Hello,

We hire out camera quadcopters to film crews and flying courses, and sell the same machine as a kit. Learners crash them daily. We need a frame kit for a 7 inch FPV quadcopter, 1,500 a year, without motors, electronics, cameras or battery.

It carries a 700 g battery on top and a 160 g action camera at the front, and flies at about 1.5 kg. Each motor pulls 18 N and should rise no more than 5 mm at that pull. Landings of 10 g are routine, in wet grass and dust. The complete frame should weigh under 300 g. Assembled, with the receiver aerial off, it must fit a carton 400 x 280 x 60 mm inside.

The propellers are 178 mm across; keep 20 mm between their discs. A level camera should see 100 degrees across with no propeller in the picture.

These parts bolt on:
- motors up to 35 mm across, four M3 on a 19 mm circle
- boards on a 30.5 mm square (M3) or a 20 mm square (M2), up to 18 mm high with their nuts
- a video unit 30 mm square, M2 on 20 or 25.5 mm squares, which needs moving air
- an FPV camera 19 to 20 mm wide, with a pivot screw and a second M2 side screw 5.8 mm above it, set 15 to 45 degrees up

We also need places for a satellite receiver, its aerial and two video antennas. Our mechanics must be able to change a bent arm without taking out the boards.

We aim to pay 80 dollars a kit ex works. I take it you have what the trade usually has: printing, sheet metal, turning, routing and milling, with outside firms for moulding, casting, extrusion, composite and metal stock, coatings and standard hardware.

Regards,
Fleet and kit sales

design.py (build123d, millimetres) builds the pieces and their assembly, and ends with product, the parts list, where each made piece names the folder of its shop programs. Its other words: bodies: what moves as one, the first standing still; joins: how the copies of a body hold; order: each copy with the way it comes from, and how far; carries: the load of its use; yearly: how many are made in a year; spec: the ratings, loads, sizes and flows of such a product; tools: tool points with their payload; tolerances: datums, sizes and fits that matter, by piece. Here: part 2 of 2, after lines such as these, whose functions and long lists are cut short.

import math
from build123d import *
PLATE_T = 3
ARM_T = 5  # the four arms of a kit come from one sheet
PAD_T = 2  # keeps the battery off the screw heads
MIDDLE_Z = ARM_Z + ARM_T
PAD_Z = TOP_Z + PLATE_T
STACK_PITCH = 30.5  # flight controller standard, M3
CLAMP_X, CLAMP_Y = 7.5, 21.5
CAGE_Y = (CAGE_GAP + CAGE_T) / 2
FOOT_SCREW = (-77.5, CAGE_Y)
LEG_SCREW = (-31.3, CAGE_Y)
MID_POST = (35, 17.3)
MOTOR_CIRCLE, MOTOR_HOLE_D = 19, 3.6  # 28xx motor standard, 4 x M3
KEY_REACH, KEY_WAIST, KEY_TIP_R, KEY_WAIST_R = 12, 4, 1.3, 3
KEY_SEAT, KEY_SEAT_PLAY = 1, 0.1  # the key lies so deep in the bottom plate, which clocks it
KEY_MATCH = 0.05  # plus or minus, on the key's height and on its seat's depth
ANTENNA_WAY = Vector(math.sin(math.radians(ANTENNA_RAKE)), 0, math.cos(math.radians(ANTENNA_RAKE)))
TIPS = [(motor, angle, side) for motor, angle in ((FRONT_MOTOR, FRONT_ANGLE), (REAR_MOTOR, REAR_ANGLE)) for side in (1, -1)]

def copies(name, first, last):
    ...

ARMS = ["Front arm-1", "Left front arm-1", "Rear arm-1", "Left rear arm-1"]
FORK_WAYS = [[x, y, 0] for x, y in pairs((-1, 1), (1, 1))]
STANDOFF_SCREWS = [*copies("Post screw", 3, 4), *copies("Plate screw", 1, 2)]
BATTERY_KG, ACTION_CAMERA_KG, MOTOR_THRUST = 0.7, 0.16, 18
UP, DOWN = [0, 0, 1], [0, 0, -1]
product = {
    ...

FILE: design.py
    "order": [
        {"put": ["Bottom plate-1"]},
        {"put": ["Root key-1"], "from": UP, "travel": 10},
        {"group": "deck", "steps": [{"put": ["Middle plate-1"]}, {"put": copies("Press nut", 1, 9), "from": UP, "travel": 10}]},
        {"put": ["@deck"], "from": UP, "travel": 10},
        # The centre and stack screws tie the plates together, and stay half a turn slack until the last arm is in
        {"put": ["Clamp screw-5"], "from": DOWN, "travel": 20},
        {"put": copies("Stack screw", 1, 4), "from": DOWN, "travel": 40},
        # Each arm slides in between the plates, its fork on a stack screw, up to the key; its own screw follows at once
        *[step for arm_copy, way, screw in zip(ARMS, FORK_WAYS, copies("Clamp screw", 1, 4))
          for step in ({"put": [arm_copy], "from": way, "travel": 40}, {"put": [screw], "from": DOWN, "travel": 20})],
        {"put": copies("Board spacer", 1, 4), "from": UP, "travel": 25},
        {"group": "cage", "steps": [
            {"put": ["Left cage side-1"]},
            {"put": ["Cage spacer-1"], "from": [0, 1, 0], "travel": 10},
            {"put": ["Spacer screw-2"], "from": [0, -1, 0], "travel": 15},
            {"put": ["Right cage side-1"], "from": [0, 1, 0], "travel": 10},
            {"put": ["Spacer screw-1"], "from": [0, 1, 0], "travel": 15}]},
        {"put": ["@cage"], "from": UP, "travel": 40},
        {"put": copies("Post screw", 1, 2), "from": DOWN, "travel": 20},
        {"put": ["Nose lip-1"], "from": DOWN, "travel": 10},
        {"put": copies("Lip screw", 1, 2), "from": DOWN, "travel": 20},
        *[step for post_copy, screw in zip(copies("Standoff", 1, 4), STANDOFF_SCREWS)
          for step in ({"put": [post_copy], "from": UP, "travel": 35}, {"put": [screw], "from": DOWN, "travel": 20})],
        {"put": ["Left side panel-1", "Right side panel-1"], "from": UP, "travel": 35},
        {"put": ["Tail mount-1"], "from": UP, "travel": 30},
        {"put": ["Top plate-1", "Camera plate-1"], "from": UP, "travel": 10},
        {"put": copies("Plate screw", 3, 12), "from": UP, "travel": 15},
        {"put": ["Battery pad-1"], "from": UP, "travel": 10},
        {"put": copies("Arm guard", 1, 4), "from": DOWN, "travel": 15},
        {"put": copies("Wire cover", 1, 4), "from": UP, "travel": 10},
        {"put": ["Antenna tube-1"], "from": list(ANTENNA_WAY), "travel": 20},
        {"put": ["Antenna cap-1"], "from": list(ANTENNA_WAY), "travel": 20},
    ],
    "tolerances": {
        "Root key": {"datums": [[KEY_WAIST, 0, 0]], "features": [{"at": [KEY_WAIST, 0, ARM_T + KEY_SEAT], "place": KEY_MATCH}]},
        "Bottom plate": {"datums": [[0, CLAMP_Y, PLATE_T], [*FOOT_SCREW, PLATE_T / 2], [LEG_SCREW[0], -CAGE_Y, PLATE_T / 2]],
                         "features": [{"at": [KEY_WAIST, 0, PLATE_T - KEY_SEAT], "place": KEY_MATCH}]},
    },
    "tools": [{"on": "Battery pad-1", "at": [MID_POST[0], 0, PAD_Z + PAD_T], "payload_kg": BATTERY_KG}],
    "carries": [{"on": ["Battery pad-1"], "newtons": BATTERY_KG * 9.81}, {"on": ["Camera plate-1"], "newtons": ACTION_CAMERA_KG * 9.81}],
    "spec": {
        "grams": 225,
        "size": [None, 350, None],
        "mates": [["Middle plate-1", f"holes {STACK_PITCH}"], *[[arm_copy, f"PCD {MOTOR_CIRCLE}"] for arm_copy in ARMS]],
        "loads": [{"on": arm_copy, "newtons": MOTOR_THRUST, "way": UP, "at": [motor[0], side * motor[1], MIDDLE_Z]}
                  for arm_copy, (motor, _, side) in zip(ARMS, TIPS)],
    },
}
